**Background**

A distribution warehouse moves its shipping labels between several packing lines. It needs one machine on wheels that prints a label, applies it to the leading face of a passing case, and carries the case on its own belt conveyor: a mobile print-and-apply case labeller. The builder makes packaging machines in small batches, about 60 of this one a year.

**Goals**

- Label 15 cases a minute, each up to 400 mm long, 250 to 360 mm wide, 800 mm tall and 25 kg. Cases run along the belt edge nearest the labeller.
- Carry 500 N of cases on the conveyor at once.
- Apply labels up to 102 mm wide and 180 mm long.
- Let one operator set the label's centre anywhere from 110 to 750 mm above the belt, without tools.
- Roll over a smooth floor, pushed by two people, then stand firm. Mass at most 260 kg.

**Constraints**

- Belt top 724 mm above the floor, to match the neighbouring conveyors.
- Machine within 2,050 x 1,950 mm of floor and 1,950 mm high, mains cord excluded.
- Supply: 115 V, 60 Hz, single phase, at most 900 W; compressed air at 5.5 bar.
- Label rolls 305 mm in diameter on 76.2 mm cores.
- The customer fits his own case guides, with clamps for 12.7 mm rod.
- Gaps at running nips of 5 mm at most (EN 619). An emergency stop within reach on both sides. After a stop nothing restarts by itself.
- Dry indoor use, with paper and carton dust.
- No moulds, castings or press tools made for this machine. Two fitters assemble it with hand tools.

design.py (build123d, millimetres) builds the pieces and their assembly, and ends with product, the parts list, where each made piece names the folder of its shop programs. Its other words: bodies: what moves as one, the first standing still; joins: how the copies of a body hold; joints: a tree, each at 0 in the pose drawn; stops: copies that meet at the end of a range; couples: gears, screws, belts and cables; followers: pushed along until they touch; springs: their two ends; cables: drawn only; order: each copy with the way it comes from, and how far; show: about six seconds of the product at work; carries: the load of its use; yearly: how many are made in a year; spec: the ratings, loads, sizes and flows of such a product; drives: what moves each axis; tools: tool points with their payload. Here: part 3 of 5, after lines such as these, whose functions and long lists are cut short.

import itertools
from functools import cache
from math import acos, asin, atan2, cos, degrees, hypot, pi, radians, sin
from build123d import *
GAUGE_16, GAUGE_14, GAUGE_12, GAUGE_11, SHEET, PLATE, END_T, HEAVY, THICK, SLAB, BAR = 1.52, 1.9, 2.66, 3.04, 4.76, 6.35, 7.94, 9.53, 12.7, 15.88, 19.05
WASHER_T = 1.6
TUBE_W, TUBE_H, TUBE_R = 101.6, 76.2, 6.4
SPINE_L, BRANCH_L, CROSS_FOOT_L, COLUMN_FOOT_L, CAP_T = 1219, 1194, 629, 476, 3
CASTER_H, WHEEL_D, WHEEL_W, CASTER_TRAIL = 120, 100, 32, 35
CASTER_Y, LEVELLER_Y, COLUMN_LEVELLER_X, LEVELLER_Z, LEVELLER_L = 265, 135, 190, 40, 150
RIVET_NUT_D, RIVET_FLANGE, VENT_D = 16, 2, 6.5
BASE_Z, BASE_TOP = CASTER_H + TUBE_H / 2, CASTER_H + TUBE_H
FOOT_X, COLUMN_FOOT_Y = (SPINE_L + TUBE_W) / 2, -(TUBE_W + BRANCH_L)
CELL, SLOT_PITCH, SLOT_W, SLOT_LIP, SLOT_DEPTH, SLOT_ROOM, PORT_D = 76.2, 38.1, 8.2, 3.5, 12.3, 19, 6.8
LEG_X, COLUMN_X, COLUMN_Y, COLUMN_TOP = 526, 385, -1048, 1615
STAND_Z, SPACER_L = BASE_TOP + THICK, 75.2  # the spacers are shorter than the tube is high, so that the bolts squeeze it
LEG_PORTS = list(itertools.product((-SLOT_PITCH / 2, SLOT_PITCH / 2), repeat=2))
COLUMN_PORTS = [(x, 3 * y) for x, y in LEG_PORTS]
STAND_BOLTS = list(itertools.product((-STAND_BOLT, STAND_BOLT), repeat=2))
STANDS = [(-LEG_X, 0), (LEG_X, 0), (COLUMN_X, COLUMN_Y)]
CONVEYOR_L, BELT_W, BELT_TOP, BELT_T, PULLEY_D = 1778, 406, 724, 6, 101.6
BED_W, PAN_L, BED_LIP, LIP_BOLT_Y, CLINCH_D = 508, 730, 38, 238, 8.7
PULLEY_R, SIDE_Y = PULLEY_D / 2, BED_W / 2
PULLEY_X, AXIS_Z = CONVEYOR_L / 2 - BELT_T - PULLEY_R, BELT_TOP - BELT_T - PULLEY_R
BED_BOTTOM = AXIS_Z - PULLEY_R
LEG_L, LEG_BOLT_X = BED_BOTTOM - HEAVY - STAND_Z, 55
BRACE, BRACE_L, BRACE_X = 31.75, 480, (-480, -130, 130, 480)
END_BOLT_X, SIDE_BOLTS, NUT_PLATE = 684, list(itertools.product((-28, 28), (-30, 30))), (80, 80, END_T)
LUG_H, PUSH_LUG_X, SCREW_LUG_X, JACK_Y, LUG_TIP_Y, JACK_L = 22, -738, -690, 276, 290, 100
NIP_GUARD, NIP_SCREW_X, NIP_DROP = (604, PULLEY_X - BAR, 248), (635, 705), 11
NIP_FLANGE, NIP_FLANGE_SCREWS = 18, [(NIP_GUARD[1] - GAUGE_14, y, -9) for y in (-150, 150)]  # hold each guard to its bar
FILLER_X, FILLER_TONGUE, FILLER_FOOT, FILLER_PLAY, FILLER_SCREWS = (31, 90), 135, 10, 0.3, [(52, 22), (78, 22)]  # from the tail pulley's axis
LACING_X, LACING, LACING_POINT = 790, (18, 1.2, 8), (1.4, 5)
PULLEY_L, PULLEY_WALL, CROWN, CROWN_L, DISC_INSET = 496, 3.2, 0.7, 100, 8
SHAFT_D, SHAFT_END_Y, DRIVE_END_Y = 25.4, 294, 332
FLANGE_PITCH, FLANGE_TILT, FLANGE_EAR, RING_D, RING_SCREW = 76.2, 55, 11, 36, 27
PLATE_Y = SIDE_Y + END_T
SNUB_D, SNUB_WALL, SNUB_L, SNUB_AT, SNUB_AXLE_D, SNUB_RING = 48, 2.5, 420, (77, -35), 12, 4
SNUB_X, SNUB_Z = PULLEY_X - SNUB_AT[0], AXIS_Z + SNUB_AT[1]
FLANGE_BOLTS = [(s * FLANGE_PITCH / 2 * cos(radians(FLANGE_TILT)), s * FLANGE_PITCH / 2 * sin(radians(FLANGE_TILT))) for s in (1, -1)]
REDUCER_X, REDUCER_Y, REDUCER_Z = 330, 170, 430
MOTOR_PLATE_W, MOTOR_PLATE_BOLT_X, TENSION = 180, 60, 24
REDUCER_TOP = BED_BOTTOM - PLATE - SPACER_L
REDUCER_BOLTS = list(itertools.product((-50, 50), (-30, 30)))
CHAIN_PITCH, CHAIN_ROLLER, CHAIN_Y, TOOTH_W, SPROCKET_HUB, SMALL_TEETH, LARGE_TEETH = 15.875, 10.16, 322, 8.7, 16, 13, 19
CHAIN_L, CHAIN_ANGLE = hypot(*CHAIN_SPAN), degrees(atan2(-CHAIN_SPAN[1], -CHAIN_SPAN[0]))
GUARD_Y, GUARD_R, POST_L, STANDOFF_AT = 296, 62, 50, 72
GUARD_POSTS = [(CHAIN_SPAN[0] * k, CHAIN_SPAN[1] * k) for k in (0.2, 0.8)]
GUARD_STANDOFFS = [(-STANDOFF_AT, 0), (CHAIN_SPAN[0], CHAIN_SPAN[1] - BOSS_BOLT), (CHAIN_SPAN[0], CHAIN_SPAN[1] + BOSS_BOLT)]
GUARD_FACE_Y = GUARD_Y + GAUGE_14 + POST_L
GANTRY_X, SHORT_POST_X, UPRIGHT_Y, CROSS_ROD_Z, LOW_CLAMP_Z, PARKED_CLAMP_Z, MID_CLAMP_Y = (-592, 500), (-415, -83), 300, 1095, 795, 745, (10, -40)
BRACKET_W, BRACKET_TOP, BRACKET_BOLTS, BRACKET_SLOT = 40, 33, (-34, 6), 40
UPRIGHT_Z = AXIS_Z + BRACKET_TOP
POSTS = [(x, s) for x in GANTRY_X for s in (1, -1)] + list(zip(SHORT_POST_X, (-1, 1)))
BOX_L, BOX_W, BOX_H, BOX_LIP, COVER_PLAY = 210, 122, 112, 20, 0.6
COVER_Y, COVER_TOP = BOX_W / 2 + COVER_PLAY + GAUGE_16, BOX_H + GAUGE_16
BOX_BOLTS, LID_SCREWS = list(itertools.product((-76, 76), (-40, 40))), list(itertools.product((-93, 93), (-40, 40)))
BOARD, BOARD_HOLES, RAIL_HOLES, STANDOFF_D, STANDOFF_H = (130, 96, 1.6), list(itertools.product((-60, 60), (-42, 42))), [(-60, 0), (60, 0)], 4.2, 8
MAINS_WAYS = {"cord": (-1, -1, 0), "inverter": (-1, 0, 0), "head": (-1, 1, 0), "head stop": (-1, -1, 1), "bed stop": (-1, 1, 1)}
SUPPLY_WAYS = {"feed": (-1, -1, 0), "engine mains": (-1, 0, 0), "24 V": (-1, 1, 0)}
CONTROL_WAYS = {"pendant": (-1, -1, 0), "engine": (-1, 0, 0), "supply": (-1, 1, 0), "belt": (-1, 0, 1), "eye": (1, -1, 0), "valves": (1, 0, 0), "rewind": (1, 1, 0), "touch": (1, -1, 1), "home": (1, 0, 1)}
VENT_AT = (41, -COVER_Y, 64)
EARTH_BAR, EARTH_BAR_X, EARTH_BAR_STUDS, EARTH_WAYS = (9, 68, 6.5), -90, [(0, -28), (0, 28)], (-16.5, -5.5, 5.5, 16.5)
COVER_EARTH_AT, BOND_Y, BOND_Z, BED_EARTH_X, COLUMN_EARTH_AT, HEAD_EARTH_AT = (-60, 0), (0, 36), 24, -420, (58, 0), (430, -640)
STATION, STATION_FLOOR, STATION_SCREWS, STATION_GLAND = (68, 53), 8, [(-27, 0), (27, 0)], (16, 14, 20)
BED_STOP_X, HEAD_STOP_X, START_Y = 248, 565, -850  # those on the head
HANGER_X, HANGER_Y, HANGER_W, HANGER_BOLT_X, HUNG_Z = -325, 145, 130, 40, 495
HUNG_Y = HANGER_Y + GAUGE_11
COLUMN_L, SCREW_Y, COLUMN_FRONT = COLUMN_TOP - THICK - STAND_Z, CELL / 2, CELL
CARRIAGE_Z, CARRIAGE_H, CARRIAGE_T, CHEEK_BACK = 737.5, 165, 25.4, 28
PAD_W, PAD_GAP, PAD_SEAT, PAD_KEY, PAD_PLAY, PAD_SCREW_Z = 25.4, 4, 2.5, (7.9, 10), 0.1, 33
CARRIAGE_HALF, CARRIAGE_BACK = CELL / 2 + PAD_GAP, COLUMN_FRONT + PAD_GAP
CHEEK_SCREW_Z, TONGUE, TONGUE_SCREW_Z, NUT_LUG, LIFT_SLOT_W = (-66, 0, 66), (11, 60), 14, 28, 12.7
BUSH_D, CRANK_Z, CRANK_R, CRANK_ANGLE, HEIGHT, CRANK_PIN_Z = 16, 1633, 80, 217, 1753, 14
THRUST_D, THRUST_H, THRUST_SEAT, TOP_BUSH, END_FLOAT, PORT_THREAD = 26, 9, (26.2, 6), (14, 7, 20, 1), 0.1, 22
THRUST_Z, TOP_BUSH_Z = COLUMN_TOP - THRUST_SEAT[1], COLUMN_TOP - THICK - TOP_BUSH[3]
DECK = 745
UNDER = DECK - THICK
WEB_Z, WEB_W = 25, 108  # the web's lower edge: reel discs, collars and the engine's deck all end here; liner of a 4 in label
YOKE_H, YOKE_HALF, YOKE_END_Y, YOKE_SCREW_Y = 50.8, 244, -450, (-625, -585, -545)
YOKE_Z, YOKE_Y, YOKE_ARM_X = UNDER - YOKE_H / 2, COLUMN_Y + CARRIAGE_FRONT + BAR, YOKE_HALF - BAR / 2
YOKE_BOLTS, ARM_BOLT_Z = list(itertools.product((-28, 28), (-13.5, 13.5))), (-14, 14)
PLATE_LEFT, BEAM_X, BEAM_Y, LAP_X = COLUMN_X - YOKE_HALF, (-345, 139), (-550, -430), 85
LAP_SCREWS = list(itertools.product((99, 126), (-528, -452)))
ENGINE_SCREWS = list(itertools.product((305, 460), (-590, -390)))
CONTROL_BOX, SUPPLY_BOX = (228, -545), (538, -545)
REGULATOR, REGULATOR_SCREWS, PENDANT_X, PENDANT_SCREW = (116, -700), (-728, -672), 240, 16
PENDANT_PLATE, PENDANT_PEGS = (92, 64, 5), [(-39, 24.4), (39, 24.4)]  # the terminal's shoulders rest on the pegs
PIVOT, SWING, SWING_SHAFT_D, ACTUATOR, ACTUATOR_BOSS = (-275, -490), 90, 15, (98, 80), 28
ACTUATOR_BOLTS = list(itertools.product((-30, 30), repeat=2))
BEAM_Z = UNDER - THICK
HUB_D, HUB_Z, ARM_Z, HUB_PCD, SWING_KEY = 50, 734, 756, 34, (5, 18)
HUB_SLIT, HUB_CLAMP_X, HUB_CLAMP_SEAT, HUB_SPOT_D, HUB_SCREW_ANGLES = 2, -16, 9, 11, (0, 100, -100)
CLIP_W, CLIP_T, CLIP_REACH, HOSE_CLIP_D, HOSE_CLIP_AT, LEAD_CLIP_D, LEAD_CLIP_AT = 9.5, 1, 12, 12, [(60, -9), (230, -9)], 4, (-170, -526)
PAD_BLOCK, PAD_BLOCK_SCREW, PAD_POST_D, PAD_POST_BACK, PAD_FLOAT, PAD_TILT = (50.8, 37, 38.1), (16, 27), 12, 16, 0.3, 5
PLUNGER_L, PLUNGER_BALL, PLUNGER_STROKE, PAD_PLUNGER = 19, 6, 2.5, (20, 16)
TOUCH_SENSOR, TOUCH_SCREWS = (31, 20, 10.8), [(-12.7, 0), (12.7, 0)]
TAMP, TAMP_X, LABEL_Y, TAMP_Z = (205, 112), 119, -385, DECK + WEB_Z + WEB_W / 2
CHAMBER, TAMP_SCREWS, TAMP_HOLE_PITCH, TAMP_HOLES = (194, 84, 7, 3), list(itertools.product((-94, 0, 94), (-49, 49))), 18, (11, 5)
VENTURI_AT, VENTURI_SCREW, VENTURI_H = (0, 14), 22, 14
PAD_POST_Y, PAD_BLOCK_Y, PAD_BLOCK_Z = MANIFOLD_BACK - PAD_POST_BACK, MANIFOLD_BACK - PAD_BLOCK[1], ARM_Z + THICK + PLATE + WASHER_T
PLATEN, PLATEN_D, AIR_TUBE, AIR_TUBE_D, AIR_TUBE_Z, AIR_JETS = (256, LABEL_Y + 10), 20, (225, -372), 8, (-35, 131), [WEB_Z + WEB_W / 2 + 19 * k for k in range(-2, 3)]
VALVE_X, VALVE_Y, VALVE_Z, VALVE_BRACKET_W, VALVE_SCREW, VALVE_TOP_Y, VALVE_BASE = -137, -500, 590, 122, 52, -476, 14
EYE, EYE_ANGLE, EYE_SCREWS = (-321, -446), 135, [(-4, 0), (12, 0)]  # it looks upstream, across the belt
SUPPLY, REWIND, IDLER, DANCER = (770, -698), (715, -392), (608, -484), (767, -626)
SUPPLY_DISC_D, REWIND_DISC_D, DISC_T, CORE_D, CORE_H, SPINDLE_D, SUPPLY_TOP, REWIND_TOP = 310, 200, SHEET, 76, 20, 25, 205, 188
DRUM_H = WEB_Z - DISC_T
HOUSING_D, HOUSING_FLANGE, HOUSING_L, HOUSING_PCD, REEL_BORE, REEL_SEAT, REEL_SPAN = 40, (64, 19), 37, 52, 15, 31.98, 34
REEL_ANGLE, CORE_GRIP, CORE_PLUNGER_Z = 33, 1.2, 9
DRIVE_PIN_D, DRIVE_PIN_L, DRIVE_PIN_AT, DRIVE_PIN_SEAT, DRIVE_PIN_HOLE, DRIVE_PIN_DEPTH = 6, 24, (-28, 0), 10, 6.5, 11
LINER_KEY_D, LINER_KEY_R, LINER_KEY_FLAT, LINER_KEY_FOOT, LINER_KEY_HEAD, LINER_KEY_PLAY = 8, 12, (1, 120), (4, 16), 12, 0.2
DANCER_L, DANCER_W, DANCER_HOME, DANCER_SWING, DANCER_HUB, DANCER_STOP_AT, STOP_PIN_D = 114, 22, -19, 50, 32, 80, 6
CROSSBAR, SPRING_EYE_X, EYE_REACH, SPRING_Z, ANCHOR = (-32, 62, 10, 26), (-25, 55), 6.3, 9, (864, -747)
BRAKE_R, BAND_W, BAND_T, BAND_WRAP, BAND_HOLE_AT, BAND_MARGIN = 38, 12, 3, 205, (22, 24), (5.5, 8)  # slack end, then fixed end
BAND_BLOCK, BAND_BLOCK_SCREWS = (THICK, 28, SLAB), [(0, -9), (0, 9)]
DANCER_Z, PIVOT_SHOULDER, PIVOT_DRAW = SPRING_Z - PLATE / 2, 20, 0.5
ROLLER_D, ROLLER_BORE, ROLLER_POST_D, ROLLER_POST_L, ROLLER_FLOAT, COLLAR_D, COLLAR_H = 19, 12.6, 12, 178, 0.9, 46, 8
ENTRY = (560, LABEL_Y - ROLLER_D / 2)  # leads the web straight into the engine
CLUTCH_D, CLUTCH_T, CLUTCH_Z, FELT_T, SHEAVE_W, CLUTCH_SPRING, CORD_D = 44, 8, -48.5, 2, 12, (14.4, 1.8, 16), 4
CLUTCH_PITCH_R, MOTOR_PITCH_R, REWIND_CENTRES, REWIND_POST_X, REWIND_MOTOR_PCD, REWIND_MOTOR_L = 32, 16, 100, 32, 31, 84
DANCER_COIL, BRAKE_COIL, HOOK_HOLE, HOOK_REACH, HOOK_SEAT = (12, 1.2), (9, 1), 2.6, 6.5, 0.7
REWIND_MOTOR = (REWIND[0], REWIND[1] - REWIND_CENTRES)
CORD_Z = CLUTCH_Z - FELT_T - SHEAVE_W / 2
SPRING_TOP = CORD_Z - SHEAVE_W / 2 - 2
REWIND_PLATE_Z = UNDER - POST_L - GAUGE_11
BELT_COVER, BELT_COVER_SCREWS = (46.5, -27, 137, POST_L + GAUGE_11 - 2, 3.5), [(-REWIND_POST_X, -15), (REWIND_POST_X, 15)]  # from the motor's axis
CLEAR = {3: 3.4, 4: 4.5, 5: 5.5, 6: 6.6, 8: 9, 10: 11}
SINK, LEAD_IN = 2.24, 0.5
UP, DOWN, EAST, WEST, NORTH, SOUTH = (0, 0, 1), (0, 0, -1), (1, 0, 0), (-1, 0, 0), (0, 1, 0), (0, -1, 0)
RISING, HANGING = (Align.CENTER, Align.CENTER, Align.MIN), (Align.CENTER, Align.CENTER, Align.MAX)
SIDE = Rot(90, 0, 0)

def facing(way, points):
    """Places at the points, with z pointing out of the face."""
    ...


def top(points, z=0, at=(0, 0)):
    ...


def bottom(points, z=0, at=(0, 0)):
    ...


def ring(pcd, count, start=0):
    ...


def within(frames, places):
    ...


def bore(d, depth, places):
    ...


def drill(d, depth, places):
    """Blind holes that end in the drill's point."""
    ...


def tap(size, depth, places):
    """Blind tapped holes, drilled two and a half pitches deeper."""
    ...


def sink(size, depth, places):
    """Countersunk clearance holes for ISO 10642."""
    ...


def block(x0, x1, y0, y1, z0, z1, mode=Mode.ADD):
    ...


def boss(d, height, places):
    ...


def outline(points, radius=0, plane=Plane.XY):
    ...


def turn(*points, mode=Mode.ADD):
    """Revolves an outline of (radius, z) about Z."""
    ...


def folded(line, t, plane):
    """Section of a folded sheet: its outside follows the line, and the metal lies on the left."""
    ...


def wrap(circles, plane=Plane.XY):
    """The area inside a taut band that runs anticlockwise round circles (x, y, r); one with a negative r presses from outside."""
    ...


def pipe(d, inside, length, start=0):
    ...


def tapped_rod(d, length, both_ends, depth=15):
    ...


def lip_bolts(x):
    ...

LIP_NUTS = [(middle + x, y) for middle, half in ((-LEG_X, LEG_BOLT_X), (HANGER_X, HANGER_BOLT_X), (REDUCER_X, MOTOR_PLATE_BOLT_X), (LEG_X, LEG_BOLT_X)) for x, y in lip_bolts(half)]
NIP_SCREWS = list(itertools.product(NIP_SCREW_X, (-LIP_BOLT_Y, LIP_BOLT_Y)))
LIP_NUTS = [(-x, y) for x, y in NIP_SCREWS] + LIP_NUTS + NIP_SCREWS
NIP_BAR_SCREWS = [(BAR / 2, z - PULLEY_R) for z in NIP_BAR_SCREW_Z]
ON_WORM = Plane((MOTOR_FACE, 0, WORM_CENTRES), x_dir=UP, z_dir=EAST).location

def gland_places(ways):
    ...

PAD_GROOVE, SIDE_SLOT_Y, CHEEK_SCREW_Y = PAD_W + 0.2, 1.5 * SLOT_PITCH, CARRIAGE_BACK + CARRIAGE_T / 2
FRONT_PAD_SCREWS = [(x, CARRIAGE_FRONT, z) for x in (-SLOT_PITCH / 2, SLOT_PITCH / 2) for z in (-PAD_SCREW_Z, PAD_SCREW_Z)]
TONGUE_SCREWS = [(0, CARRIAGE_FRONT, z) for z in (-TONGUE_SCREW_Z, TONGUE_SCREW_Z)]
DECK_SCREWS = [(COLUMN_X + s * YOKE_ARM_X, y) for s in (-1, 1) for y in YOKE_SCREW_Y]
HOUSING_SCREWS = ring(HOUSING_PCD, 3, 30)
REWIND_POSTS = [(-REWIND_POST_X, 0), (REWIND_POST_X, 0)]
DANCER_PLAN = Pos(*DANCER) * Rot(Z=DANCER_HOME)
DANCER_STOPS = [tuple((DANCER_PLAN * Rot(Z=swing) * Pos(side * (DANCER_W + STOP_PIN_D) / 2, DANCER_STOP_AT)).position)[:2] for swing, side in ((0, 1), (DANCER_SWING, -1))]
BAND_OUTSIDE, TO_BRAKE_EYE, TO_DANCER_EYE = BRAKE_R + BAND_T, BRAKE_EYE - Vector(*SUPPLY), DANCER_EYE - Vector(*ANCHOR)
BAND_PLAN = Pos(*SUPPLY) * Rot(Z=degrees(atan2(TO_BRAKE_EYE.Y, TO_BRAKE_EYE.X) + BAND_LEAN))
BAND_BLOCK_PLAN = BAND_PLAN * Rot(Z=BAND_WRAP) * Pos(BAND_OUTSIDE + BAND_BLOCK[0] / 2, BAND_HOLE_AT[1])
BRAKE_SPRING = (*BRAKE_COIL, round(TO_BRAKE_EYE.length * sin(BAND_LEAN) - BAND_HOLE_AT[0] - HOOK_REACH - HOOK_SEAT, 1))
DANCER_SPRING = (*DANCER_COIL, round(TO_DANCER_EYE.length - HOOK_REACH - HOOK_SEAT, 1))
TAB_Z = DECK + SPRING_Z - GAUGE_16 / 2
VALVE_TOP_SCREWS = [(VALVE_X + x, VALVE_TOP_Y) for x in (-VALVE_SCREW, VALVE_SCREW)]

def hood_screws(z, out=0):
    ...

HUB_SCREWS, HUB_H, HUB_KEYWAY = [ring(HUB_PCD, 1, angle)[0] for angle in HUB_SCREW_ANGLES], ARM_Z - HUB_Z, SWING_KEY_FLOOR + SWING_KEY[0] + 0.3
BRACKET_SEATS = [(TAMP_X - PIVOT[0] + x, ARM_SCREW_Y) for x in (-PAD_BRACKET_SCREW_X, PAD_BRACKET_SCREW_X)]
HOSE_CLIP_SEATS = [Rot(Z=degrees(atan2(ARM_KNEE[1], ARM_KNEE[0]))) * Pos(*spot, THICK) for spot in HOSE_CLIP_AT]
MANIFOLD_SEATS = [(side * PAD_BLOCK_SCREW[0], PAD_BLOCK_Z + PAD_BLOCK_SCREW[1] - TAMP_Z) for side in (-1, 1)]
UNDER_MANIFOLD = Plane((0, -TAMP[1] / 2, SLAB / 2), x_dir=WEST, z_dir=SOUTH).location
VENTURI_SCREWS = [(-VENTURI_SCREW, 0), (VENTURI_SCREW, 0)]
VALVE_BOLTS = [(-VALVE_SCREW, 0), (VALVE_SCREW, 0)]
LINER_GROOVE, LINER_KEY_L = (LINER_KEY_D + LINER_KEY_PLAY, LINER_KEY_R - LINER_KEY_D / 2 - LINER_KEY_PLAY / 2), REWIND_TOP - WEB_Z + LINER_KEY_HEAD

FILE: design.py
def make_liner_key():
    """The liner is tucked in beside its flat and wound over it. A quarter turn brings the flat outward: the coil goes slack, and key and coil lift off."""
    r, (foot, foot_l), (flat, high) = LINER_KEY_D / 2, LINER_KEY_FOOT, LINER_KEY_FLAT
    with BuildPart() as part:
        turn((0, -foot_l), (foot / 2 - LEAD_IN, -foot_l), (foot / 2, LEAD_IN - foot_l), (foot / 2, 0), (r, 0), (r, LINER_KEY_L - LEAD_IN), (r - LEAD_IN, LINER_KEY_L), (0, LINER_KEY_L))
        block(-r, r, -r, -flat, 0, high, Mode.SUBTRACT)
        bore(4, LINER_KEY_D, facing(EAST, [(r, 0, LINER_KEY_L - LINER_KEY_HEAD / 2)]))
    return part.part


LINER_KEY_HOLE = LINER_KEY_FOOT[0] + LINER_KEY_PLAY


def make_reel_drum():
    """The supply's drum takes the brake band, above the flange, and a pin by which the core hub drives it; the rewind's takes the foot of the liner key."""
    inside, ledge = REEL_BORE / 2 + 0.05, SPRING_Z - BAND_W / 2 - 0.3
    with BuildPart() as part:
        turn((inside, 0), (9.5, 0), (9.5, 1), (BAND_OUTSIDE, 1), (BAND_OUTSIDE, ledge), (BRAKE_R, ledge), (BRAKE_R, DRUM_H - 0.5), (BRAKE_R - 0.5, DRUM_H), (inside, DRUM_H))
        bore(LINER_KEY_HOLE, DRUM_H, top([(LINER_KEY_R, 0)], DRUM_H))
        bore(DRIVE_PIN_D, DRUM_H, top([DRIVE_PIN_AT], DRUM_H))
    return part.part


BAND_TAILS = [hole + margin for hole, margin in zip(BAND_HOLE_AT, BAND_MARGIN)]
BAND_HOLES = [Plane((BRAKE_R, -BAND_HOLE_AT[0], 0), x_dir=SOUTH, z_dir=WEST).location, Rot(Z=BAND_WRAP) * Plane((BRAKE_R, BAND_HOLE_AT[1], 0), z_dir=WEST).location]


def make_brake_band():
    """Origin on the drum's axis. The paying-out drum drags it away from its fixed end, so that 20 N at the slack end brake with 3 N m."""
    with BuildPart() as part:
        revolve(outline([(BRAKE_R, -BAND_W / 2), (BAND_OUTSIDE, -BAND_W / 2), (BAND_OUTSIDE, BAND_W / 2), (BRAKE_R, BAND_W / 2)], plane=Plane.XZ), Axis.Z, BAND_WRAP)
        for angle, length, side in zip((0, BAND_WRAP), BAND_TAILS, (-1, 1)):
            with Locations(Rot(Z=angle) * Pos(BRAKE_R + BAND_T / 2, side * length / 2)):
                Box(BAND_T, length, BAND_W)
        bore(CLEAR[4], BAND_T, BAND_HOLES)
    return part.part


def make_band_block():
    width, _, height = BAND_BLOCK
    with BuildPart() as part:
        Box(*BAND_BLOCK, align=RISING)
        sink(4, height, top(BAND_BLOCK_SCREWS, height))
        bore(4, width, facing(WEST, [(-width / 2, 0, SPRING_Z)]))
    return part.part


def make_supply_disc():
    with BuildPart() as part:
        add(pipe(SUPPLY_DISC_D, REEL_BORE + 0.3, DISC_T))
        bore(DRIVE_PIN_HOLE, DISC_T, bottom([DRIVE_PIN_AT]))
    return part.part


def make_rewind_disc():
    with BuildPart() as part:
        add(pipe(REWIND_DISC_D, REEL_BORE + 0.3, DISC_T))
        bore(LINER_KEY_HOLE, DISC_T, bottom([(LINER_KEY_R, 0)]))
    return part.part


def make_core_hub():
    inside, r = REEL_BORE / 2 + 0.25, CORE_D / 2  # takes a 76.2 label core
    with BuildPart() as part:
        turn((inside, 0), (r, 0), (r, CORE_H - 4), (r - 3, CORE_H), (inside, CORE_H))
        tap(10, PLUNGER_L + 3, facing(EAST, [(r, 0, CORE_PLUNGER_Z)]))  # its plunger presses the core against the far side
        drill(DRIVE_PIN_HOLE, DRIVE_PIN_DEPTH, bottom([DRIVE_PIN_AT]))
    return part.part


def make_clutch_plate():
    length = -REEL_SPAN - CLUTCH_Z
    with BuildPart() as part:
        turn((6, 0), (CLUTCH_D / 2, 0), (CLUTCH_D / 2, CLUTCH_T - 0.5), (CLUTCH_D / 2 - 0.5, CLUTCH_T), (10, CLUTCH_T), (10, length), (6, length))
        bore(4, CLUTCH_D / 2, facing(EAST, [(CLUTCH_D / 2, 0, CLUTCH_T / 2)]))
    return part.part


def make_clutch_felt():
    return pipe(CLUTCH_D - 2, 13, FELT_T)


def sheave_groove(pitch_r):
    with BuildSketch(Plane.XZ) as groove:
        with Locations((pitch_r, 0)):
            Circle(CORD_D / 2)
            Rectangle(CORD_D, CORD_D, align=(Align.MIN, Align.CENTER))
    revolve(groove.sketch, Axis.Z, mode=Mode.SUBTRACT)


def make_clutch_sheave():
    with BuildPart() as part:
        add(pipe(2 * CLUTCH_PITCH_R + 3, 10.2, SHEAVE_W, -SHEAVE_W / 2))
        sheave_groove(CLUTCH_PITCH_R)
    return part.part


SHEAVE_RIM, SHEAVE_HUB_D, SHEAVE_HUB_L, SHEAVE_SCREW_Z = 10, 25, 8, 8.5


def make_motor_sheave():
    with BuildPart() as part:
        add(pipe(SHEAVE_HUB_D, 6.03, SHEAVE_RIM + SHEAVE_HUB_L, -SHEAVE_RIM / 2))
        add(pipe(2 * MOTOR_PITCH_R + 3, SHEAVE_HUB_D, SHEAVE_RIM, -SHEAVE_RIM / 2))
        sheave_groove(MOTOR_PITCH_R)
        bore(4, SHEAVE_HUB_D / 2, facing(EAST, [(SHEAVE_HUB_D / 2, 0, SHEAVE_SCREW_Z)]))
    return part.part


def make_rewind_belt():
    path = wrap([(0, 0, CLUTCH_PITCH_R), (0, -REWIND_CENTRES, MOTOR_PITCH_R)]).wire()
    with BuildPart() as part:
        with BuildSketch(Plane(path @ 0, z_dir=path % 0)):
            Circle(CORD_D / 2 - 0.02)
        sweep(path=path)
    return part.part


def coil(outer, wire, length):
    return pipe(outer, outer - 2 * wire, length)


def make_clutch_spring():
    return coil(*CLUTCH_SPRING)


def make_dancer_spring():
    return coil(*DANCER_SPRING)


def make_brake_spring():
    return coil(*BRAKE_SPRING)


def make_rewind_plate():
    with BuildPart() as part:
        with BuildSketch():
            RectangleRounded(2 * REWIND_POST_X + 22, 46, 8)
        extrude(amount=GAUGE_11)
        bore(12.3, GAUGE_11, bottom([(0, 0)]))
        bore(CLEAR[6], GAUGE_11, bottom(REWIND_POSTS))
        sink(3, GAUGE_11, top(ring(REWIND_MOTOR_PCD, 2), GAUGE_11))
        bore(4, GAUGE_11, bottom(BELT_COVER_SCREWS))
    return part.part


def make_belt_cover():
    """A tray folded from one sheet, which encloses the rewind belt from below; origin on the motor's face."""
    half, near, far, high, relief = BELT_COVER
    section = lambda a, b: [(a, high), (a, -GAUGE_16), (b, -GAUGE_16), (b, high)]
    with BuildPart() as part:
        extrude(folded(section(-half, half), GAUGE_16, Plane.XZ.offset(-near - relief)), far - near - 2 * relief, dir=NORTH)
        extrude(folded(section(near, far), GAUGE_16, Plane.YZ), half - relief, both=True)
        bore(38, GAUGE_16, bottom([(0, 0)], -GAUGE_16))  # motor
        bore(24, GAUGE_16, bottom([(0, REWIND_CENTRES)], -GAUGE_16))  # leaves the clutch nut in reach
        bore(12, GAUGE_16, bottom(REWIND_POSTS, -GAUGE_16))  # heads of the plate's screws
        bore(CLEAR[4], GAUGE_16, bottom(BELT_COVER_SCREWS, -GAUGE_16))
    return part.part


def make_rewind_motor():
    with BuildPart() as part:
        turn((0, 3), (6, 3), (6, 0), (18.5, 0), (18.5, -24), (17, -24), (17, -REWIND_MOTOR_L), (0, -REWIND_MOTOR_L))
        bore(6.1, 25, top([(0, 0)], 3))
        bore(3, 7, top(ring(REWIND_MOTOR_PCD, 2)))
    return part.part


def make_rewind_shaft():
    with BuildPart() as part:
        with Locations((0, 0, -21.9)):
            Cylinder(3, 44, align=RISING)
        block(2.5, 3, -3, 3, 8, 23, Mode.SUBTRACT)
    return part.part


SPRING_EYES = [seat * Rot(Z=turned) for seat, turned in zip(facing(SOUTH, [(x, CROSSBAR[2], PLATE / 2) for x in SPRING_EYE_X]), (90, 0))]


def make_dancer_arm():
    """One end of the crossbar draws the brake band on, the other takes the dancer's spring."""
    (x0, x1, y0, y1), half, tip = CROSSBAR, DANCER_W / 2, DANCER_L + DANCER_W / 2
    with BuildPart() as part:
        with BuildSketch():
            Polygon((x0, y0), (x1, y0), (x1, y1), (half, y1), (half, tip), (-half, tip), (-half, y1), (x0, y1), align=None)
            fillet(vertices(), 4)
            Circle(DANCER_HUB / 2)
        extrude(amount=PLATE)
        bore(REEL_BORE, PLATE, bottom([(0, 0)]))
        tap(3, 6, SPRING_EYES)
        sink(6, PLATE, bottom([(0, DANCER_L)]))
    return part.part


def make_spring_eye():
    with BuildPart() as part:
        turn((0, -4.5), (1.5, -4.5), (1.5, 0), (2.5, 0), (2.5, 2), (0, 2))
        extrude(outline([(-2.5, 1), (2.5, 1), (2.5, 9), (-2.5, 9)], 1.5, Plane.YZ), 0.8, both=True)
        bore(HOOK_HOLE, 2, facing(EAST, [(1, 0, EYE_REACH)]))
    return part.part


def make_spring_tab():
    hole = (HOOK_SEAT - HOOK_REACH, 0)
    with BuildPart() as part:
        extrude(wrap([(0, 0, 4), (*hole, 2.9)]), GAUGE_16)
        bore(CLEAR[4], GAUGE_16, bottom([(0, 0)]))
        bore(HOOK_HOLE, GAUGE_16, bottom([hole]))
    return part.part


def make_keeper_washer():
    return pipe(18, 6.4, WASHER_T)


PIVOT_ENDS = (PIVOT_DRAW - REEL_SPAN, DANCER_Z + PLATE - PIVOT_DRAW)


def make_dancer_pivot():
    """Turns in two ball bearings; a screw at each end clamps their rings and the arm against its shoulder."""
    (low, high), r, shoulder = PIVOT_ENDS, REEL_BORE / 2, PIVOT_SHOULDER / 2
    spigot = r - 0.015
    with BuildPart() as part:
        turn((0, low), (r - LEAD_IN, low), (r, low + LEAD_IN), (r, 0), (shoulder, 0), (shoulder, DANCER_Z), (spigot, DANCER_Z), (spigot, high - LEAD_IN), (spigot - LEAD_IN, high), (0, high))
        tap(6, 12, bottom([(0, 0)], low) + top([(0, 0)], high))
    return part.part


def make_roller_post():
    return tapped_rod(ROLLER_POST_D, ROLLER_POST_L, True)


def make_web_roller():
    return pipe(ROLLER_D, ROLLER_BORE, ROLLER_POST_L - ROLLER_FLOAT)


def make_web_collar():
    inside, r = ROLLER_D / 2 + 0.1, COLLAR_D / 2
    with BuildPart() as part:
        turn((inside, 0), (r, 0), (r, COLLAR_H - 1), (r - 1, COLLAR_H), (inside + 0.5, COLLAR_H), (inside, COLLAR_H - 0.5))
        bore(4, r, facing(EAST, [(r, 0, COLLAR_H / 2)]))
    return part.part


# ---------------------------------------------------------------- Standard parts

ACROSS_FLATS = {4: 7, 5: 8, 6: 10, 8: 13, 10: 16, 12: 18, 16: 24}
CAP_HEAD, BUTTON_HEAD, HEX_HEAD = {3: 5.5, 4: 7, 5: 8.5, 6: 10, 8: 13}, {4: 7.6, 5: 9.5, 6: 10.5, 8: 14}, {4: 2.8, 8: 5.3, 10: 6.4, 12: 7.5}
SOCKET, NUT_H = {3: 2.5, 4: 3, 5: 4, 6: 5, 8: 6}, {4: 3.2, 5: 4.7, 6: 5.2, 8: 6.8, 10: 8.4, 12: 10.8, 16: 8}
NYLON_H = {4: 1.8, 5: 1.5, 8: 2.4, 12: 3.6}
WASHER = {5: (5.3, 10, 1), 6: (6.4, 12, 1.6), 8: (8.4, 16, 1.6), 10: (10.5, 20, 2), 12: (13, 24, 2.5)}
BEARINGS = {"6002": (15, 32, 9)}


def hexagon(flats, z0, z1, mode=Mode.ADD):
    with BuildSketch(Plane.XY.offset(z0)) as sketch:
        RegularPolygon(flats / 2, 6, major_radius=False)
    extrude(sketch.sketch, z1 - z0, mode=mode)


@cache
def make_standard(name):
    kind, size = name.split()
    d, length = (float(v) for v in (size.lstrip("M") + "x0").split("x")[:2])
    r = d / 2
    tip = [(r, 0.5 - length), (r - 0.5, -length), (0, -length)]
    with BuildPart() as part:
        if kind == "ISO4762":
            turn((0, d), (0.45 * CAP_HEAD[d], d), (CAP_HEAD[d] / 2, 0.9 * d), (CAP_HEAD[d] / 2, 0), (r, 0), *tip)
            hexagon(SOCKET[d], 0.45 * d, d, Mode.SUBTRACT)
        elif kind == "ISO7380":
            rim = BUTTON_HEAD[d] / 2
            turn((0, 0.55 * d), (0.45 * rim, 0.55 * d), (0.9 * rim, 0.22 * d), (rim, 0.08 * d), (rim, 0), (r, 0), *tip)
            hexagon(SOCKET[d] - 1, 0.2 * d, d, Mode.SUBTRACT)
        elif kind == "ISO10642":
            turn((0, 0), (SINK * r, 0), (r, r - SINK * r), *tip)
            hexagon(0.62 * d, -0.44 * d, 0, Mode.SUBTRACT)
        elif kind in ("ISO7045", "TAPPING"):
            turn((0, 0.8 * d), (0.6 * d, 0.8 * d), (0.94 * d, 0.4 * d), (0.94 * d, 0), (r, 0), *tip)
            with Locations((0, 0, 0.8 * d)), PolarLocations(0, 2, angular_range=180):
                Box(d, 0.2 * d, 0.8 * d, mode=Mode.SUBTRACT)
        elif kind == "ISO4017":
            turn((0, 0), (r, 0), *tip)
            hexagon(ACROSS_FLATS[d], 0, HEX_HEAD[d])
        elif kind == "ISO4026":
            turn((0, 0), (r, 0), *tip)
            hexagon(r, -0.39 * length, 0, Mode.SUBTRACT)
        elif kind in ("ISO4032", "ISO4035", "ISO10511"):
            hexagon(ACROSS_FLATS[d], 0, NUT_H[d])
            if kind == "ISO10511":
                boss(0.92 * ACROSS_FLATS[d], NYLON_H[d], top([(0, 0)], NUT_H[d]))
            bore(d, 2 * d, bottom([(0, 0)]))
        elif kind == "ISO7089":
            add(pipe(WASHER[d][1], WASHER[d][0], WASHER[d][2]))
        elif kind == "ISO2338":
            turn((0, 0), (0.8 * r, 0), (r, 0.1 * d), (r, length - 0.1 * d), (0.8 * r, length), (0, length))
        elif kind == "CLINCH":
            turn((r, -0.9), (CLINCH_D / 2, -0.9), (CLINCH_D / 2, 0), (5.5, 0), (5.5, 4), (r, 4))
        elif kind == "STUD":
            turn((0, 0), (r, 0), (r, length - 0.5), (r - 0.5, length), (0, length))
        elif kind == "MAGNET":
            Cylinder(r, length, align=RISING)
        elif kind == "STANDOFF":
            add(pipe(STANDOFF_D, d, length))
        elif kind == "GLAND":
            turn((5, -8), (r, -8), (r, 5.5), (10.6, 5.5), (10.6, 19), (7.6, 25), (5, 25))
            hexagon(19, 0, 3.5)
            bore(10, 25, top([(0, 0)], 25))
    return part.part


def make_bearing_inner(number):
    d, outside, width = BEARINGS[number]
    return pipe(d + 0.32 * (outside - d), d, width)


def make_bearing_outer(number):
    d, outside, width = BEARINGS[number]
    seal, rim = d / 2 + 0.16 * (outside - d) + 0.05, outside / 2 - 0.15 * (outside - d)
    with BuildPart() as part:
        turn((seal, 0.3), (rim, 0.3), (rim, 0), (outside / 2, 0), (outside / 2, width), (rim, width), (rim, width - 0.3), (seal, width - 0.3))
    return part.part


# ---------------------------------------------------------------- Where everything stands

HALF_TURN, FLIP, ALONG_Y = Rot(Z=180), Rot(X=180), Rot(X=-90)
ENDS = [Location(), HALF_TURN]
FEET = [Pos(-FOOT_X, 0, BASE_Z) * Rot(Z=90), Pos(FOOT_X, 0, BASE_Z) * Rot(Z=90), Pos(COLUMN_X, COLUMN_FOOT_Y, BASE_Z)]
CASTER_SPOTS = [(x, y) for x in (-FOOT_X, FOOT_X) for y in (CASTER_Y, -CASTER_Y)] + [(COLUMN_X, COLUMN_FOOT_Y)]
LEVELLER_SPOTS = [(x, y) for x in (-FOOT_X, FOOT_X) for y in (LEVELLER_Y, -LEVELLER_Y)] + [(COLUMN_X + x, COLUMN_FOOT_Y) for x in (-COLUMN_LEVELLER_X, COLUMN_LEVELLER_X)]
CASTERS = [Pos(*spot, CASTER_H - RIVET_FLANGE) * Rot(Z=trail) for spot, trail in zip(CASTER_SPOTS, (140, 140, 220, 220, 165))]
LEGS, COLUMN = [Pos(*stand) for stand in STANDS[:2]], Pos(COLUMN_X, COLUMN_Y)
TAIL, DRIVE = Pos(-PULLEY_X, 0, AXIS_Z), Pos(PULLEY_X, 0, AXIS_Z)
SNUBS = [Pos(x, 0, SNUB_Z) * ALONG_Y for x in (-SNUB_X, SNUB_X)]
SNUB_ENDS = within(SNUBS, [Pos(Z=SNUB_L / 2), FLIP * Pos(Z=SNUB_L / 2)])
END_PLATES = [TAIL * Pos(Y=y) * SIDE for y in (PLATE_Y, -SIDE_Y)]
FLANGES = within(ENDS, [TAIL * Pos(Y=PLATE_Y) * ALONG_Y * Rot(Z=-2 * FLANGE_TILT), TAIL * Pos(Y=-PLATE_Y) * SIDE])
RINGS = [Plane(f.position, x_dir=UP, z_dir=Plane(f).z_dir).location for f in FLANGES]

NUT_PLATES = [Pos(x, s * (SIDE_Y - GAUGE_12), AXIS_Z) * Rot(X=s * 90) for x in (-END_BOLT_X, 0, END_BOLT_X) for s in (1, -1)]
NIP_GUARDS = within(ENDS, [Pos(Z=BED_BOTTOM - NIP_DROP - GAUGE_14)])
JACKS = [Pos(0, JACK_Y, AXIS_Z), Pos(0, -JACK_Y, AXIS_Z) * FLIP]
REDUCER = Pos(REDUCER_X, REDUCER_Y, REDUCER_Z)
WORM, OUTPUT, DRIVE_SHAFT = REDUCER * ON_WORM, REDUCER * ALONG_Y * Rot(Z=180 - CHAIN_ANGLE), DRIVE * ALONG_Y * Rot(Z=-CHAIN_ANGLE)
LARGE, SMALL = DRIVE_SHAFT * Pos(Z=CHAIN_Y), OUTPUT * Pos(Z=CHAIN_Y - REDUCER_Y)
GUARD_BACK, GUARD_FACE = DRIVE * Pos(Y=GUARD_Y + GAUGE_14) * SIDE, DRIVE * Pos(Y=GUARD_FACE_Y + GAUGE_16) * SIDE
BRACKETS = [Pos(x, s * SIDE_Y, AXIS_Z) * Rot(Z=s * 90) for x, s in POSTS]
RODS = [Pos(x, s * UPRIGHT_Y) for x, s in POSTS]
HANGERS = [Pos(HANGER_X, 0, BED_BOTTOM) * end for end in ENDS]
MAINS, INVERTER = (Plane((HANGER_X, s * HUNG_Y, HUNG_Z), x_dir=UP, z_dir=(0, s, 0)).location for s in (1, -1))
CONTROL, POWER = (Plane((*middle, UNDER), x_dir=NORTH, z_dir=DOWN).location for middle in (CONTROL_BOX, SUPPLY_BOX))
WAYS = {name: box * place for box, ways in ((MAINS, MAINS_WAYS), (POWER, SUPPLY_WAYS), (CONTROL, CONTROL_WAYS)) for name, place in gland_places(ways).items()}
GLANDS, VENT = [place for name, place in WAYS.items() if name != "feed"], CONTROL * Pos(VENT_AT) * SIDE
STOP_STATIONS = [Pos(BED_STOP_X, SIDE_Y, AXIS_Z) * HALF_TURN * SIDE, Pos(HEAD_STOP_X, YOKE_Y, YOKE_Z) * SIDE]
START_STATION = Pos(COLUMN_X + YOKE_HALF, START_Y, YOKE_Z) * Rot(Z=90) * SIDE
EARTH_BARS = within([MAINS, POWER], [Pos(EARTH_BAR_X, 0, GAUGE_16)])
BOX_STUDS = within([MAINS, POWER], [Pos(*COVER_EARTH_AT, COVER_TOP) * Rot(Y=180)]) + [box * Pos(GAUGE_16 - BOX_L / 2, y, BOND_Z) * Rot(Y=-90) * way for box, y, way in ((MAINS, BOND_Y[0], ENDS[0]), (POWER, BOND_Y[0], ENDS[0]), (MAINS, BOND_Y[1], HALF_TURN))]
EARTH_STUDS = BOX_STUDS + [Pos(BED_EARTH_X, LIP_BOLT_Y, BED_BOTTOM + GAUGE_12) * Rot(Y=180)]
EARTH_LUGS = within(BOX_STUDS, [Pos(Z=GAUGE_16)]) + [EARTH_STUDS[-1] * Pos(Z=GAUGE_12)] + [
    Pos(BED_EARTH_X, TUBE_W / 2, BASE_Z) * ALONG_Y,
    Plane((COLUMN_X + TUBE_W / 2, COLUMN_Y, BASE_Z), x_dir=UP, z_dir=EAST).location,
    COLUMN * Pos(*COLUMN_EARTH_AT, STAND_Z) * Rot(Z=90),
    Pos(*HEAD_EARTH_AT, UNDER) * FLIP * Rot(Z=90),
]
CARRIAGE, SCREW = COLUMN * Pos(Z=CARRIAGE_Z), COLUMN * Pos(Y=SCREW_Y) * Rot(Z=CRANK_ANGLE)
CHEEKS = [CARRIAGE, CARRIAGE * Rot(Y=180)]
PAD_GROOVES = [CARRIAGE * Pos(s * SLOT_PITCH / 2, CARRIAGE_BACK + PAD_SEAT) * HALF_TURN for s in (-1, 1)] + within(CHEEKS, [Pos(CARRIAGE_HALF + PAD_SEAT, SIDE_SLOT_Y) * Rot(Z=90)])
ON_DECK, SWING_AXIS = Pos(Z=DECK), Pos(*PIVOT)
MANIFOLD, TAMP_FACE = (Pos(TAMP_X, y, TAMP_Z) * SIDE for y in (LABEL_Y - PLATE, LABEL_Y))
VENTURI, VALVES = MANIFOLD * Pos(*VENTURI_AT, SLAB), Pos(VALVE_X, VALVE_Y, VALVE_Z) * SIDE
PHOTO_EYE = Pos(*EYE, UNDER) * Rot(Z=EYE_ANGLE)
HOSE_CLIPS, LEAD_CLIP = within([SWING_AXIS * Pos(Z=ARM_Z)], HOSE_CLIP_SEATS), Pos(*LEAD_CLIP_AT, UNDER) * HALF_TURN
AIR_SET, PENDANT = Pos(*REGULATOR, YOKE_Z), Pos(PENDANT_X, YOKE_Y, YOKE_Z) * SIDE
PAD_POST = Pos(TAMP_X, PAD_POST_Y, PAD_BLOCK_Z)
PAD_PLUNGERS = facing(NORTH, [(TAMP_X + side * PAD_PLUNGER[0], PAD_BLOCK_Y - PLUNGER_STROKE, ARM_Z + THICK + PAD_PLUNGER[1]) for side in (-1, 1)])
HUBS = SUPPLY_REEL, REWIND_REEL, DANCER_AXIS = [Pos(*hub, DECK) for hub in (SUPPLY, REWIND, DANCER)]
SUPPLY_TURNED, REWIND_TURNED = within(HUBS[:2], [Rot(Z=REEL_ANGLE)])
PLUNGERS = PAD_PLUNGERS + within([SUPPLY_TURNED], facing(EAST, [(CORE_D / 2 + CORE_GRIP - PLUNGER_STROKE, 0, WEB_Z + CORE_PLUNGER_Z)]))
LINER_KEY, KEY_HANDLE_L = REWIND_TURNED * Pos(LINER_KEY_R, 0, WEB_Z), 40
DANCER_ARM, REWIND_DRIVE = DANCER_PLAN * Pos(Z=DECK + DANCER_Z), Pos(*REWIND_MOTOR, REWIND_PLATE_Z)
BAND, BAND_ANCHOR = BAND_PLAN * Pos(Z=DECK + SPRING_Z), BAND_BLOCK_PLAN * ON_DECK
SPRING_TABS = [Plane((*ANCHOR, TAB_Z), x_dir=-TO_DANCER_EYE, z_dir=UP).location, BAND * Plane((BAND_OUTSIDE, -BAND_HOLE_AT[0], 0), x_dir=NORTH, z_dir=EAST).location]
HOOKS = within(SPRING_TABS, facing(WEST, [(-HOOK_REACH, 0, GAUGE_16 / 2)]))
ROLLERS = [DANCER_ARM * Pos(0, DANCER_L, PLATE)] + [Pos(*roller, DECK) for roller in (IDLER, ENTRY)]
COLLARS = top([tuple(roller.position)[:2] for roller in ROLLERS], DECK + WEB_Z - COLLAR_H)
PIVOT_SEATS = within([DANCER_AXIS], bottom([(0, 0)], -REEL_SPAN) + top([(0, 0)], DANCER_Z + PLATE))
MOTOR_SHEAVE = Pos(*REWIND_MOTOR, DECK + CORD_Z)
COIL, PLUG = (-280, 450), Pos(-420, 320) * Rot(Z=200)
MIDDLE = [(0, 0)]
SLOT_SEATS = bottom(lip_bolts(MOTOR_PLATE_BOLT_X), BED_BOTTOM - PLATE, (REDUCER_X, 0)) + within([GUARD_BACK], bottom(GUARD_STANDOFFS)) + within(RODS, bottom(MIDDLE, UPRIGHT_Z - PLATE))


def both_sides(points, y):
    return [p for s in (1, -1) for p in facing((0, s, 0), [(x, s * y, AXIS_Z + z) for x, z in points])]


def radial(x, z=0):
    return facing(EAST, [(x, 0, z)])


# Standard parts: what each is, and where; z points the way it comes from
standard = {
    "Foot lock nut": ("ISO4032 M12", bottom(LEVELLER_SPOTS, CASTER_H - RIVET_FLANGE)),
    "Levelling bolt": ("ISO4017 M12x140", bottom(LEVELLER_SPOTS[4:], LEVELLER_Z + LEVELLER_L - 140)),
    "Leg screw": ("ISO10642 M8x30", within(LEGS, bottom(LEG_PORTS, BASE_TOP))),
    "Leg head screw": ("ISO4762 M8x25", within(LEGS, top(LEG_PORTS, BED_BOTTOM))),
    "Stand bolt": ("ISO4762 M8x100", within(LEGS + [COLUMN], top(STAND_BOLTS, STAND_Z))),
    "Bed bolt": ("ISO4762 M6x20", within(LEGS, bottom(lip_bolts(LEG_BOLT_X), BED_BOTTOM - HEAVY))),
    "Slot washer": ("ISO7089 M6", SLOT_SEATS),
    "Motor plate bolt": ("ISO4762 M6x16", within(SLOT_SEATS[:4], [Pos(Z=WASHER_T)])),
    "Nip guard screw": ("ISO7380 M6x20", within(NIP_GUARDS, bottom(NIP_SCREWS))),
    "Nip flange screw": ("ISO7380 M6x12", within(NIP_GUARDS, facing(WEST, NIP_FLANGE_SCREWS))),
    "Nip bar screw": ("ISO7380 M6x20", both_sides([(end * (PULLEY_X - x), z) for end in (1, -1) for x, z in NIP_BAR_SCREWS], PLATE_Y)),
    "Filler screw": ("ISO7380 M6x12", both_sides([(x - PULLEY_X, z) for x, z in FILLER_SCREWS], PLATE_Y)),
    "Lip nut": ("CLINCH M6", top(LIP_NUTS, BED_BOTTOM + GAUGE_12)),
    "Splice screw": ("ISO7380 M8x12", both_sides(SIDE_BOLTS, SIDE_Y)),
    "End plate screw": ("ISO7380 M8x20", both_sides([(end * END_BOLT_X + x, z) for end in (-1, 1) for x, z in SIDE_BOLTS], PLATE_Y)),
    "Flange screw": ("ISO4762 M8x20", within(FLANGES, top(FLANGE_BOLTS, FLANGE_EAR))),
    "Ring set screw": ("ISO4026 M6x6", within(RINGS, radial(SHAFT_D / 2 + 6, RING_SCREW))),
    "Snub screw": ("ISO7380 M6x16", both_sides([(x, SNUB_AT[1]) for x in (-SNUB_X, SNUB_X)], PLATE_Y)),
    "Jack screw": ("ISO4017 M10x100", within(JACKS, radial(PUSH_LUG_X + JACK_L))),
    "Jack nut": ("ISO4032 M10", within(JACKS, radial(SCREW_LUG_X + THICK))),
    "Reducer bolt": ("ISO4762 M8x100", top(REDUCER_BOLTS, BED_BOTTOM, (REDUCER_X, REDUCER_Y))),
    "Guard bolt": ("ISO4762 M6x45", within(SLOT_SEATS[4:7], [Pos(Z=WASHER_T)])),
    "Guard screw": ("ISO7380 M6x12", within([GUARD_BACK], top(GUARD_POSTS, GAUGE_14)) + within([GUARD_FACE], bottom(GUARD_POSTS))),
    "Bracket screw": ("ISO7380 M6x16", within(BRACKETS, facing(EAST, [(PLATE, 0, z) for z in BRACKET_BOLTS]))),
    "Bracket nut": ("CLINCH M6", within(BRACKETS, facing(WEST, [(-GAUGE_12, 0, z) for z in BRACKET_BOLTS]))),
    "Upright screw": ("ISO4762 M6x20", within(SLOT_SEATS[7:], [Pos(Z=WASHER_T)])),
    "Hanger screw": ("ISO7380 M6x16", bottom(lip_bolts(HANGER_BOLT_X), BED_BOTTOM - GAUGE_11, (HANGER_X, 0))),
    "Mounting screw": ("ISO7380 M5x12", within([MAINS, INVERTER], bottom(BOX_BOLTS, -GAUGE_11))),
    "Mounting nut": ("ISO4032 M5", within([MAINS], top(BOX_BOLTS, GAUGE_16))),
    "Box screw": ("ISO7380 M5x12", within([POWER, CONTROL], top(BOX_BOLTS, GAUGE_16))),
    "Standoff": ("STANDOFF M3x8", within([MAINS], top(RAIL_HOLES)) + within([POWER, CONTROL], top(BOARD_HOLES))),
    "Board screw": ("ISO7045 M3x6", within([MAINS], top(RAIL_HOLES, STANDOFF_H + 1)) + within([POWER, CONTROL], top(BOARD_HOLES, STANDOFF_H + BOARD[2]))),
    "Earth stud": ("STUD M4x15", EARTH_STUDS + within(EARTH_BARS, top(EARTH_BAR_STUDS, -GAUGE_16))),
    "Earth nut": ("ISO10511 M4", within(EARTH_LUGS[: len(EARTH_STUDS)], [Pos(Z=1)]) + within(EARTH_BARS, top(EARTH_BAR_STUDS, EARTH_BAR[2]))),
    "Earth screw": ("ISO4762 M4x6", within(EARTH_LUGS[len(EARTH_STUDS) :], [Pos(Z=1)])),
    "Station screw": ("ISO4762 M4x16", within(STOP_STATIONS + [START_STATION], top(STATION_SCREWS, STATION_FLOOR))),
    "Pendant magnet": ("MAGNET 30x4", [PENDANT * Pos(Z=SHEET)]),
    "Cover screw": ("TAPPING 3.5x9.5", within([MAINS, POWER, CONTROL], top(LID_SCREWS, COVER_TOP))),
    "Cable gland": ("GLAND M16", GLANDS),
    "Gland nut": ("ISO4035 M16x1.5", within(GLANDS + [WAYS["feed"], VENT], bottom(MIDDLE, -GAUGE_16))),
    "Column screw": ("ISO10642 M8x30", within([COLUMN], bottom(COLUMN_PORTS, BASE_TOP) + top(COLUMN_PORTS, COLUMN_TOP))),
    "Lead screw lock nut": ("ISO10511 M12", [SCREW * Pos(Z=THRUST_Z + THRUST_H)]),
    "Crank pin": ("ISO2338 4x30", within([SCREW], facing(NORTH, [(0, -15, CRANK_Z + CRANK_PIN_Z)]))),
    "Front pad screw": ("ISO10642 M4x35", within([CARRIAGE], facing(NORTH, FRONT_PAD_SCREWS))),
    "Side pad screw": ("ISO10642 M4x25", within(CHEEKS, facing(EAST, [(CARRIAGE_HALF + THICK, SIDE_SLOT_Y, z) for z in (-PAD_SCREW_Z, PAD_SCREW_Z)]))),
    "Cheek screw": ("ISO10642 M8x30", within(CHEEKS, facing(EAST, [(CARRIAGE_HALF + THICK, CHEEK_SCREW_Y, z) for z in CHEEK_SCREW_Z]))),
    "Tongue screw": ("ISO10642 M6x50", within([CARRIAGE], facing(NORTH, TONGUE_SCREWS))),
    "Yoke bolt": ("ISO4762 M8x50", facing(NORTH, [(COLUMN_X + x, YOKE_Y + BAR, YOKE_Z + z) for x, z in YOKE_BOLTS])),
    "Yoke arm screw": ("ISO4762 M8x40", facing(SOUTH, [(COLUMN_X + x, YOKE_Y, YOKE_Z + z) for x in (-YOKE_ARM_X, YOKE_ARM_X) for z in ARM_BOLT_Z])),
    "Deck screw": ("ISO10642 M8x30", top(DECK_SCREWS, DECK)),
    "Beam screw": ("ISO10642 M8x25", top(LAP_SCREWS, DECK)),
    "Engine screw": ("ISO10642 M6x25", bottom(ENGINE_SCREWS, UNDER)),
    "Actuator screw": ("ISO10642 M6x25", top(ACTUATOR_BOLTS, UNDER, PIVOT)),
    "Hood screw": ("ISO7380 M5x10", hood_screws(UNDER - THICK / 2, GAUGE_16)),
    "Hub clamp screw": ("ISO4762 M6x25", within([SWING_AXIS], facing(SOUTH, [(HUB_CLAMP_X, -HUB_CLAMP_SEAT, HUB_Z + HUB_H / 2)]))),
    "Arm screw": ("ISO10642 M5x25", top(HUB_SCREWS, ARM_Z + THICK, PIVOT)),
    "Clip screw": ("ISO7380 M4x12", within(HOSE_CLIPS + [LEAD_CLIP], top(MIDDLE, 2 * CLIP_T))),
    "Pad bracket washer": ("ISO7089 M5", top(BRACKET_SEATS, ARM_Z + THICK + PLATE, PIVOT) + within([MANIFOLD], top(MANIFOLD_SEATS, SLAB + PAD_BLOCK[1]))),
    "Pad bracket screw": ("ISO4762 M5x16", top(BRACKET_SEATS, ARM_Z + THICK + PLATE + WASHER[5][2], PIVOT)),
    "Pad block screw": ("ISO4762 M5x45", within([MANIFOLD], top(MANIFOLD_SEATS, SLAB + PAD_BLOCK[1] + WASHER[5][2]))),
    "Pad post screw": ("ISO10642 M6x16", within([PAD_POST], bottom(MIDDLE, -WASHER_T - PLATE))),
    "Touch sensor screw": ("ISO4762 M3x16", within([MANIFOLD * UNDER_MANIFOLD], top(TOUCH_SCREWS, TOUCH_SENSOR[2]))),
    "Tamp pad screw": ("ISO10642 M4x16", within([TAMP_FACE], bottom(TAMP_SCREWS))),
    "Venturi screw": ("ISO4762 M4x20", within([VENTURI], top(VENTURI_SCREWS, VENTURI_H))),
    "Air tube plug": ("ISO2338 4x8", top([AIR_TUBE], DECK + AIR_TUBE_Z[1] - 8)),
    "Air tube set screw": ("ISO4026 M4x8", facing(NORTH, [(AIR_TUBE[0], AIR_TUBE[1] + AIR_TUBE_D / 2 + 8, UNDER + THICK / 2)])),
    "Valve bracket screw": ("ISO7380 M5x12", bottom(VALVE_TOP_SCREWS, BEAM_Z - GAUGE_11)),
    "Valve screw": ("ISO4762 M5x25", within([VALVES], top(VALVE_BOLTS, VALVE_BASE))),
    "Valve nut": ("ISO10511 M5", within([VALVES], bottom(VALVE_BOLTS, -GAUGE_11))),
    "Eye screw": ("ISO4762 M3x25", within([PHOTO_EYE], top(EYE_SCREWS, 18))),
    "Regulator screw": ("ISO4762 M5x16", facing(WEST, [(PLATE_LEFT - 4, y, YOKE_Z + 5) for y in REGULATOR_SCREWS])),
    "Pendant plate screw": ("ISO10642 M4x12", within([PENDANT], top([(-PENDANT_SCREW, 0), (PENDANT_SCREW, 0)], SHEET))),
    "Pendant peg": ("ISO2338 5x20", within([PENDANT], top(PENDANT_PEGS))),
    "Housing screw": ("ISO4762 M5x16", within(HUBS, bottom(HOUSING_SCREWS, -HOUSING_FLANGE[1]))),
    "Drive pin": (f"ISO2338 {DRIVE_PIN_D}x{DRIVE_PIN_L}", within([SUPPLY_TURNED], top([DRIVE_PIN_AT], DRUM_H - DRIVE_PIN_SEAT))),
    "Spindle washer": ("ISO7089 M12", within([SUPPLY_REEL], bottom(MIDDLE, -REEL_SPAN))),
    "Spindle nut": ("ISO10511 M12", within([SUPPLY_REEL], bottom(MIDDLE, -REEL_SPAN - 2.5))),
    "Clutch set screw": ("ISO4026 M4x16", within([REWIND_REEL], radial(CLUTCH_D / 2, CLUTCH_Z + CLUTCH_T / 2))),  # brass-tipped, as it bears on the thread
    "Thrust washer": ("ISO7089 M10", within([REWIND_REEL], bottom(MIDDLE, SPRING_TOP + 2))),
    "Clutch washer": ("ISO7089 M8", within([REWIND_REEL], bottom(MIDDLE, SPRING_TOP - CLUTCH_SPRING[2]))),
    "Clutch nut": ("ISO10511 M8", within([REWIND_REEL], bottom(MIDDLE, SPRING_TOP - CLUTCH_SPRING[2] - 1.6))),
    "Rewind motor screw": ("ISO10642 M3x8", within([REWIND_DRIVE], top(ring(REWIND_MOTOR_PCD, 2), GAUGE_11))),
    "Rewind plate screw": ("ISO7380 M6x12", within([REWIND_DRIVE], bottom(REWIND_POSTS))),
    "Belt cover screw": ("ISO7380 M4x6", within([REWIND_DRIVE], bottom(BELT_COVER_SCREWS, -GAUGE_16))),
    "Post screw": ("ISO10642 M6x25", top(REWIND_POSTS, DECK, REWIND_MOTOR) + bottom([IDLER, ENTRY], UNDER)),
    "Sheave set screw": ("ISO4026 M4x10", within([MOTOR_SHEAVE * Rot(Z=-90)], radial(SHEAVE_HUB_D / 2, SHEAVE_SCREW_Z))),
    "Dancer post screw": ("ISO10642 M6x16", within([DANCER_ARM], bottom([(0, DANCER_L)]))),
    "Collar set screw": ("ISO4026 M4x12", within(COLLARS, radial(ROLLER_D / 2 + 12, COLLAR_H / 2))),
    "Roller screw": ("ISO7380 M6x12", within(ROLLERS, top(MIDDLE, ROLLER_POST_L + WASHER_T))),
    "Pivot screw": ("ISO7380 M6x12", within(PIVOT_SEATS + [PAD_POST * Pos(Z=PAD_BLOCK[2] + PAD_FLOAT)], [Pos(Z=WASHER_T)])),
    "Dancer stop pin": ("ISO2338 6x24", top(DANCER_STOPS, DECK - 10)),
    "Spring anchor": ("ISO4017 M4x30", top([ANCHOR], TAB_Z + GAUGE_16)),
    "Anchor nut": ("ISO4032 M4", bottom([ANCHOR], TAB_Z) + bottom([ANCHOR], UNDER)),
    "Band screw": ("ISO7380 M4x12", within([BAND], BAND_HOLES)),
    "Band nut": ("ISO10511 M4", [SPRING_TABS[1] * Pos(Z=GAUGE_16)]),
    "Band block screw": ("ISO10642 M4x25", within([BAND_ANCHOR], top(BAND_BLOCK_SCREWS, BAND_BLOCK[2]))),
    "Key handle": (f"ISO2338 4x{KEY_HANDLE_L}", within([LINER_KEY], radial(-KEY_HANDLE_L / 2, LINER_KEY_L - LINER_KEY_HEAD / 2))),
}

at = {name: places for name, (_, places) in standard.items()} | {
    "Spine": [Pos(Z=BASE_Z)],
    "Branch": [Pos(COLUMN_X, -(TUBE_W + BRANCH_L) / 2, BASE_Z) * Rot(Z=90)],
    "Cross foot": FEET[:2],
    "Column foot": FEET[2:],
    "Tube cap": [foot * end * Pos(X=length / 2) for foot, length in zip(FEET, (CROSS_FOOT_L, CROSS_FOOT_L, COLUMN_FOOT_L)) for end in ENDS],
    "Rivet nut": top(CASTER_SPOTS + LEVELLER_SPOTS, CASTER_H),
    "Caster stem": CASTERS,
    "Caster fork": CASTERS,
    "Caster wheel": CASTERS,
    "Caster pedal": CASTERS,
    "Levelling foot": top(LEVELLER_SPOTS[:4], LEVELLER_Z),
    "Clamp plate": top(STANDS, CASTER_H - THICK),
    "Spacer": within(LEGS + [COLUMN], top(STAND_BOLTS, CASTER_H)) + top(REDUCER_BOLTS, REDUCER_TOP, (REDUCER_X, REDUCER_Y)),
    "Leg plate": top(STANDS[:2], BASE_TOP),
    "Leg": top(STANDS[:2], STAND_Z),
    "Leg head": top(STANDS[:2], STAND_Z + LEG_L),
    "Tail pan": [Pos(Z=AXIS_Z)],
    "Drive pan": [Pos(Z=AXIS_Z)],
    "Bed brace": [Plane((x, 0, AXIS_Z + PULLEY_R - GAUGE_12), x_dir=DOWN, z_dir=NORTH).location for x in BRACE_X],
    "Nut plate": NUT_PLATES[2:],
    "Jack plate": NUT_PLATES[:2],
    "Nip guard": NIP_GUARDS,
    "Nip spacer": within(NIP_GUARDS, top(NIP_SCREWS, GAUGE_14)),
    "Nip bar": within(ENDS, [Plane((PULLEY_X - BAR, 0, BED_BOTTOM), x_dir=NORTH, z_dir=EAST).location]),
    "Tail filler": [TAIL],
    "Tail plate": END_PLATES,
    "Drive plate": within([HALF_TURN], END_PLATES),
    "Push lug": within(JACKS, [Pos(X=PUSH_LUG_X - THICK / 2)]),
    "Screw lug": within(JACKS, [Pos(X=SCREW_LUG_X + THICK / 2)]),
    "Tail tube": [TAIL * ALONG_Y],
    "Tail shaft": [TAIL * ALONG_Y],
    "Tail disc": [TAIL * Pos(Y=s * (PULLEY_L / 2 - DISC_INSET)) * ALONG_Y for s in (1, -1)],
    "Drive tube": [DRIVE * ALONG_Y],
    "Lagging": [DRIVE * ALONG_Y],
    "Drive shaft": [DRIVE_SHAFT],
    "Drive disc": [DRIVE * Pos(Y=s * (PULLEY_L / 2 - DISC_INSET)) * ALONG_Y for s in (1, -1)],
    "Flange housing": FLANGES,
    "Flange ring": RINGS,
    "Snub tube": SNUBS,
    "Snub axle": within(SNUBS, [Pos(Z=-SIDE_Y)]),
    "Snub bearing": SNUB_ENDS,
    "Snub ring": SNUB_ENDS,
    "Snub spacer": within(SNUB_ENDS, [Pos(Z=SNUB_RING)]),
    "Belt": [Pos(Z=AXIS_Z)],
    "Belt lacing": [Pos(LACING_X, 0, BELT_TOP)],
    "Motor plate": [Pos(REDUCER_X, 0, BED_BOTTOM - PLATE)],
    "Reducer": [REDUCER],
    "Worm": [WORM],
    "Worm wheel": [OUTPUT],
    "Motor": [WORM],
    "Motor rotor": [WORM],
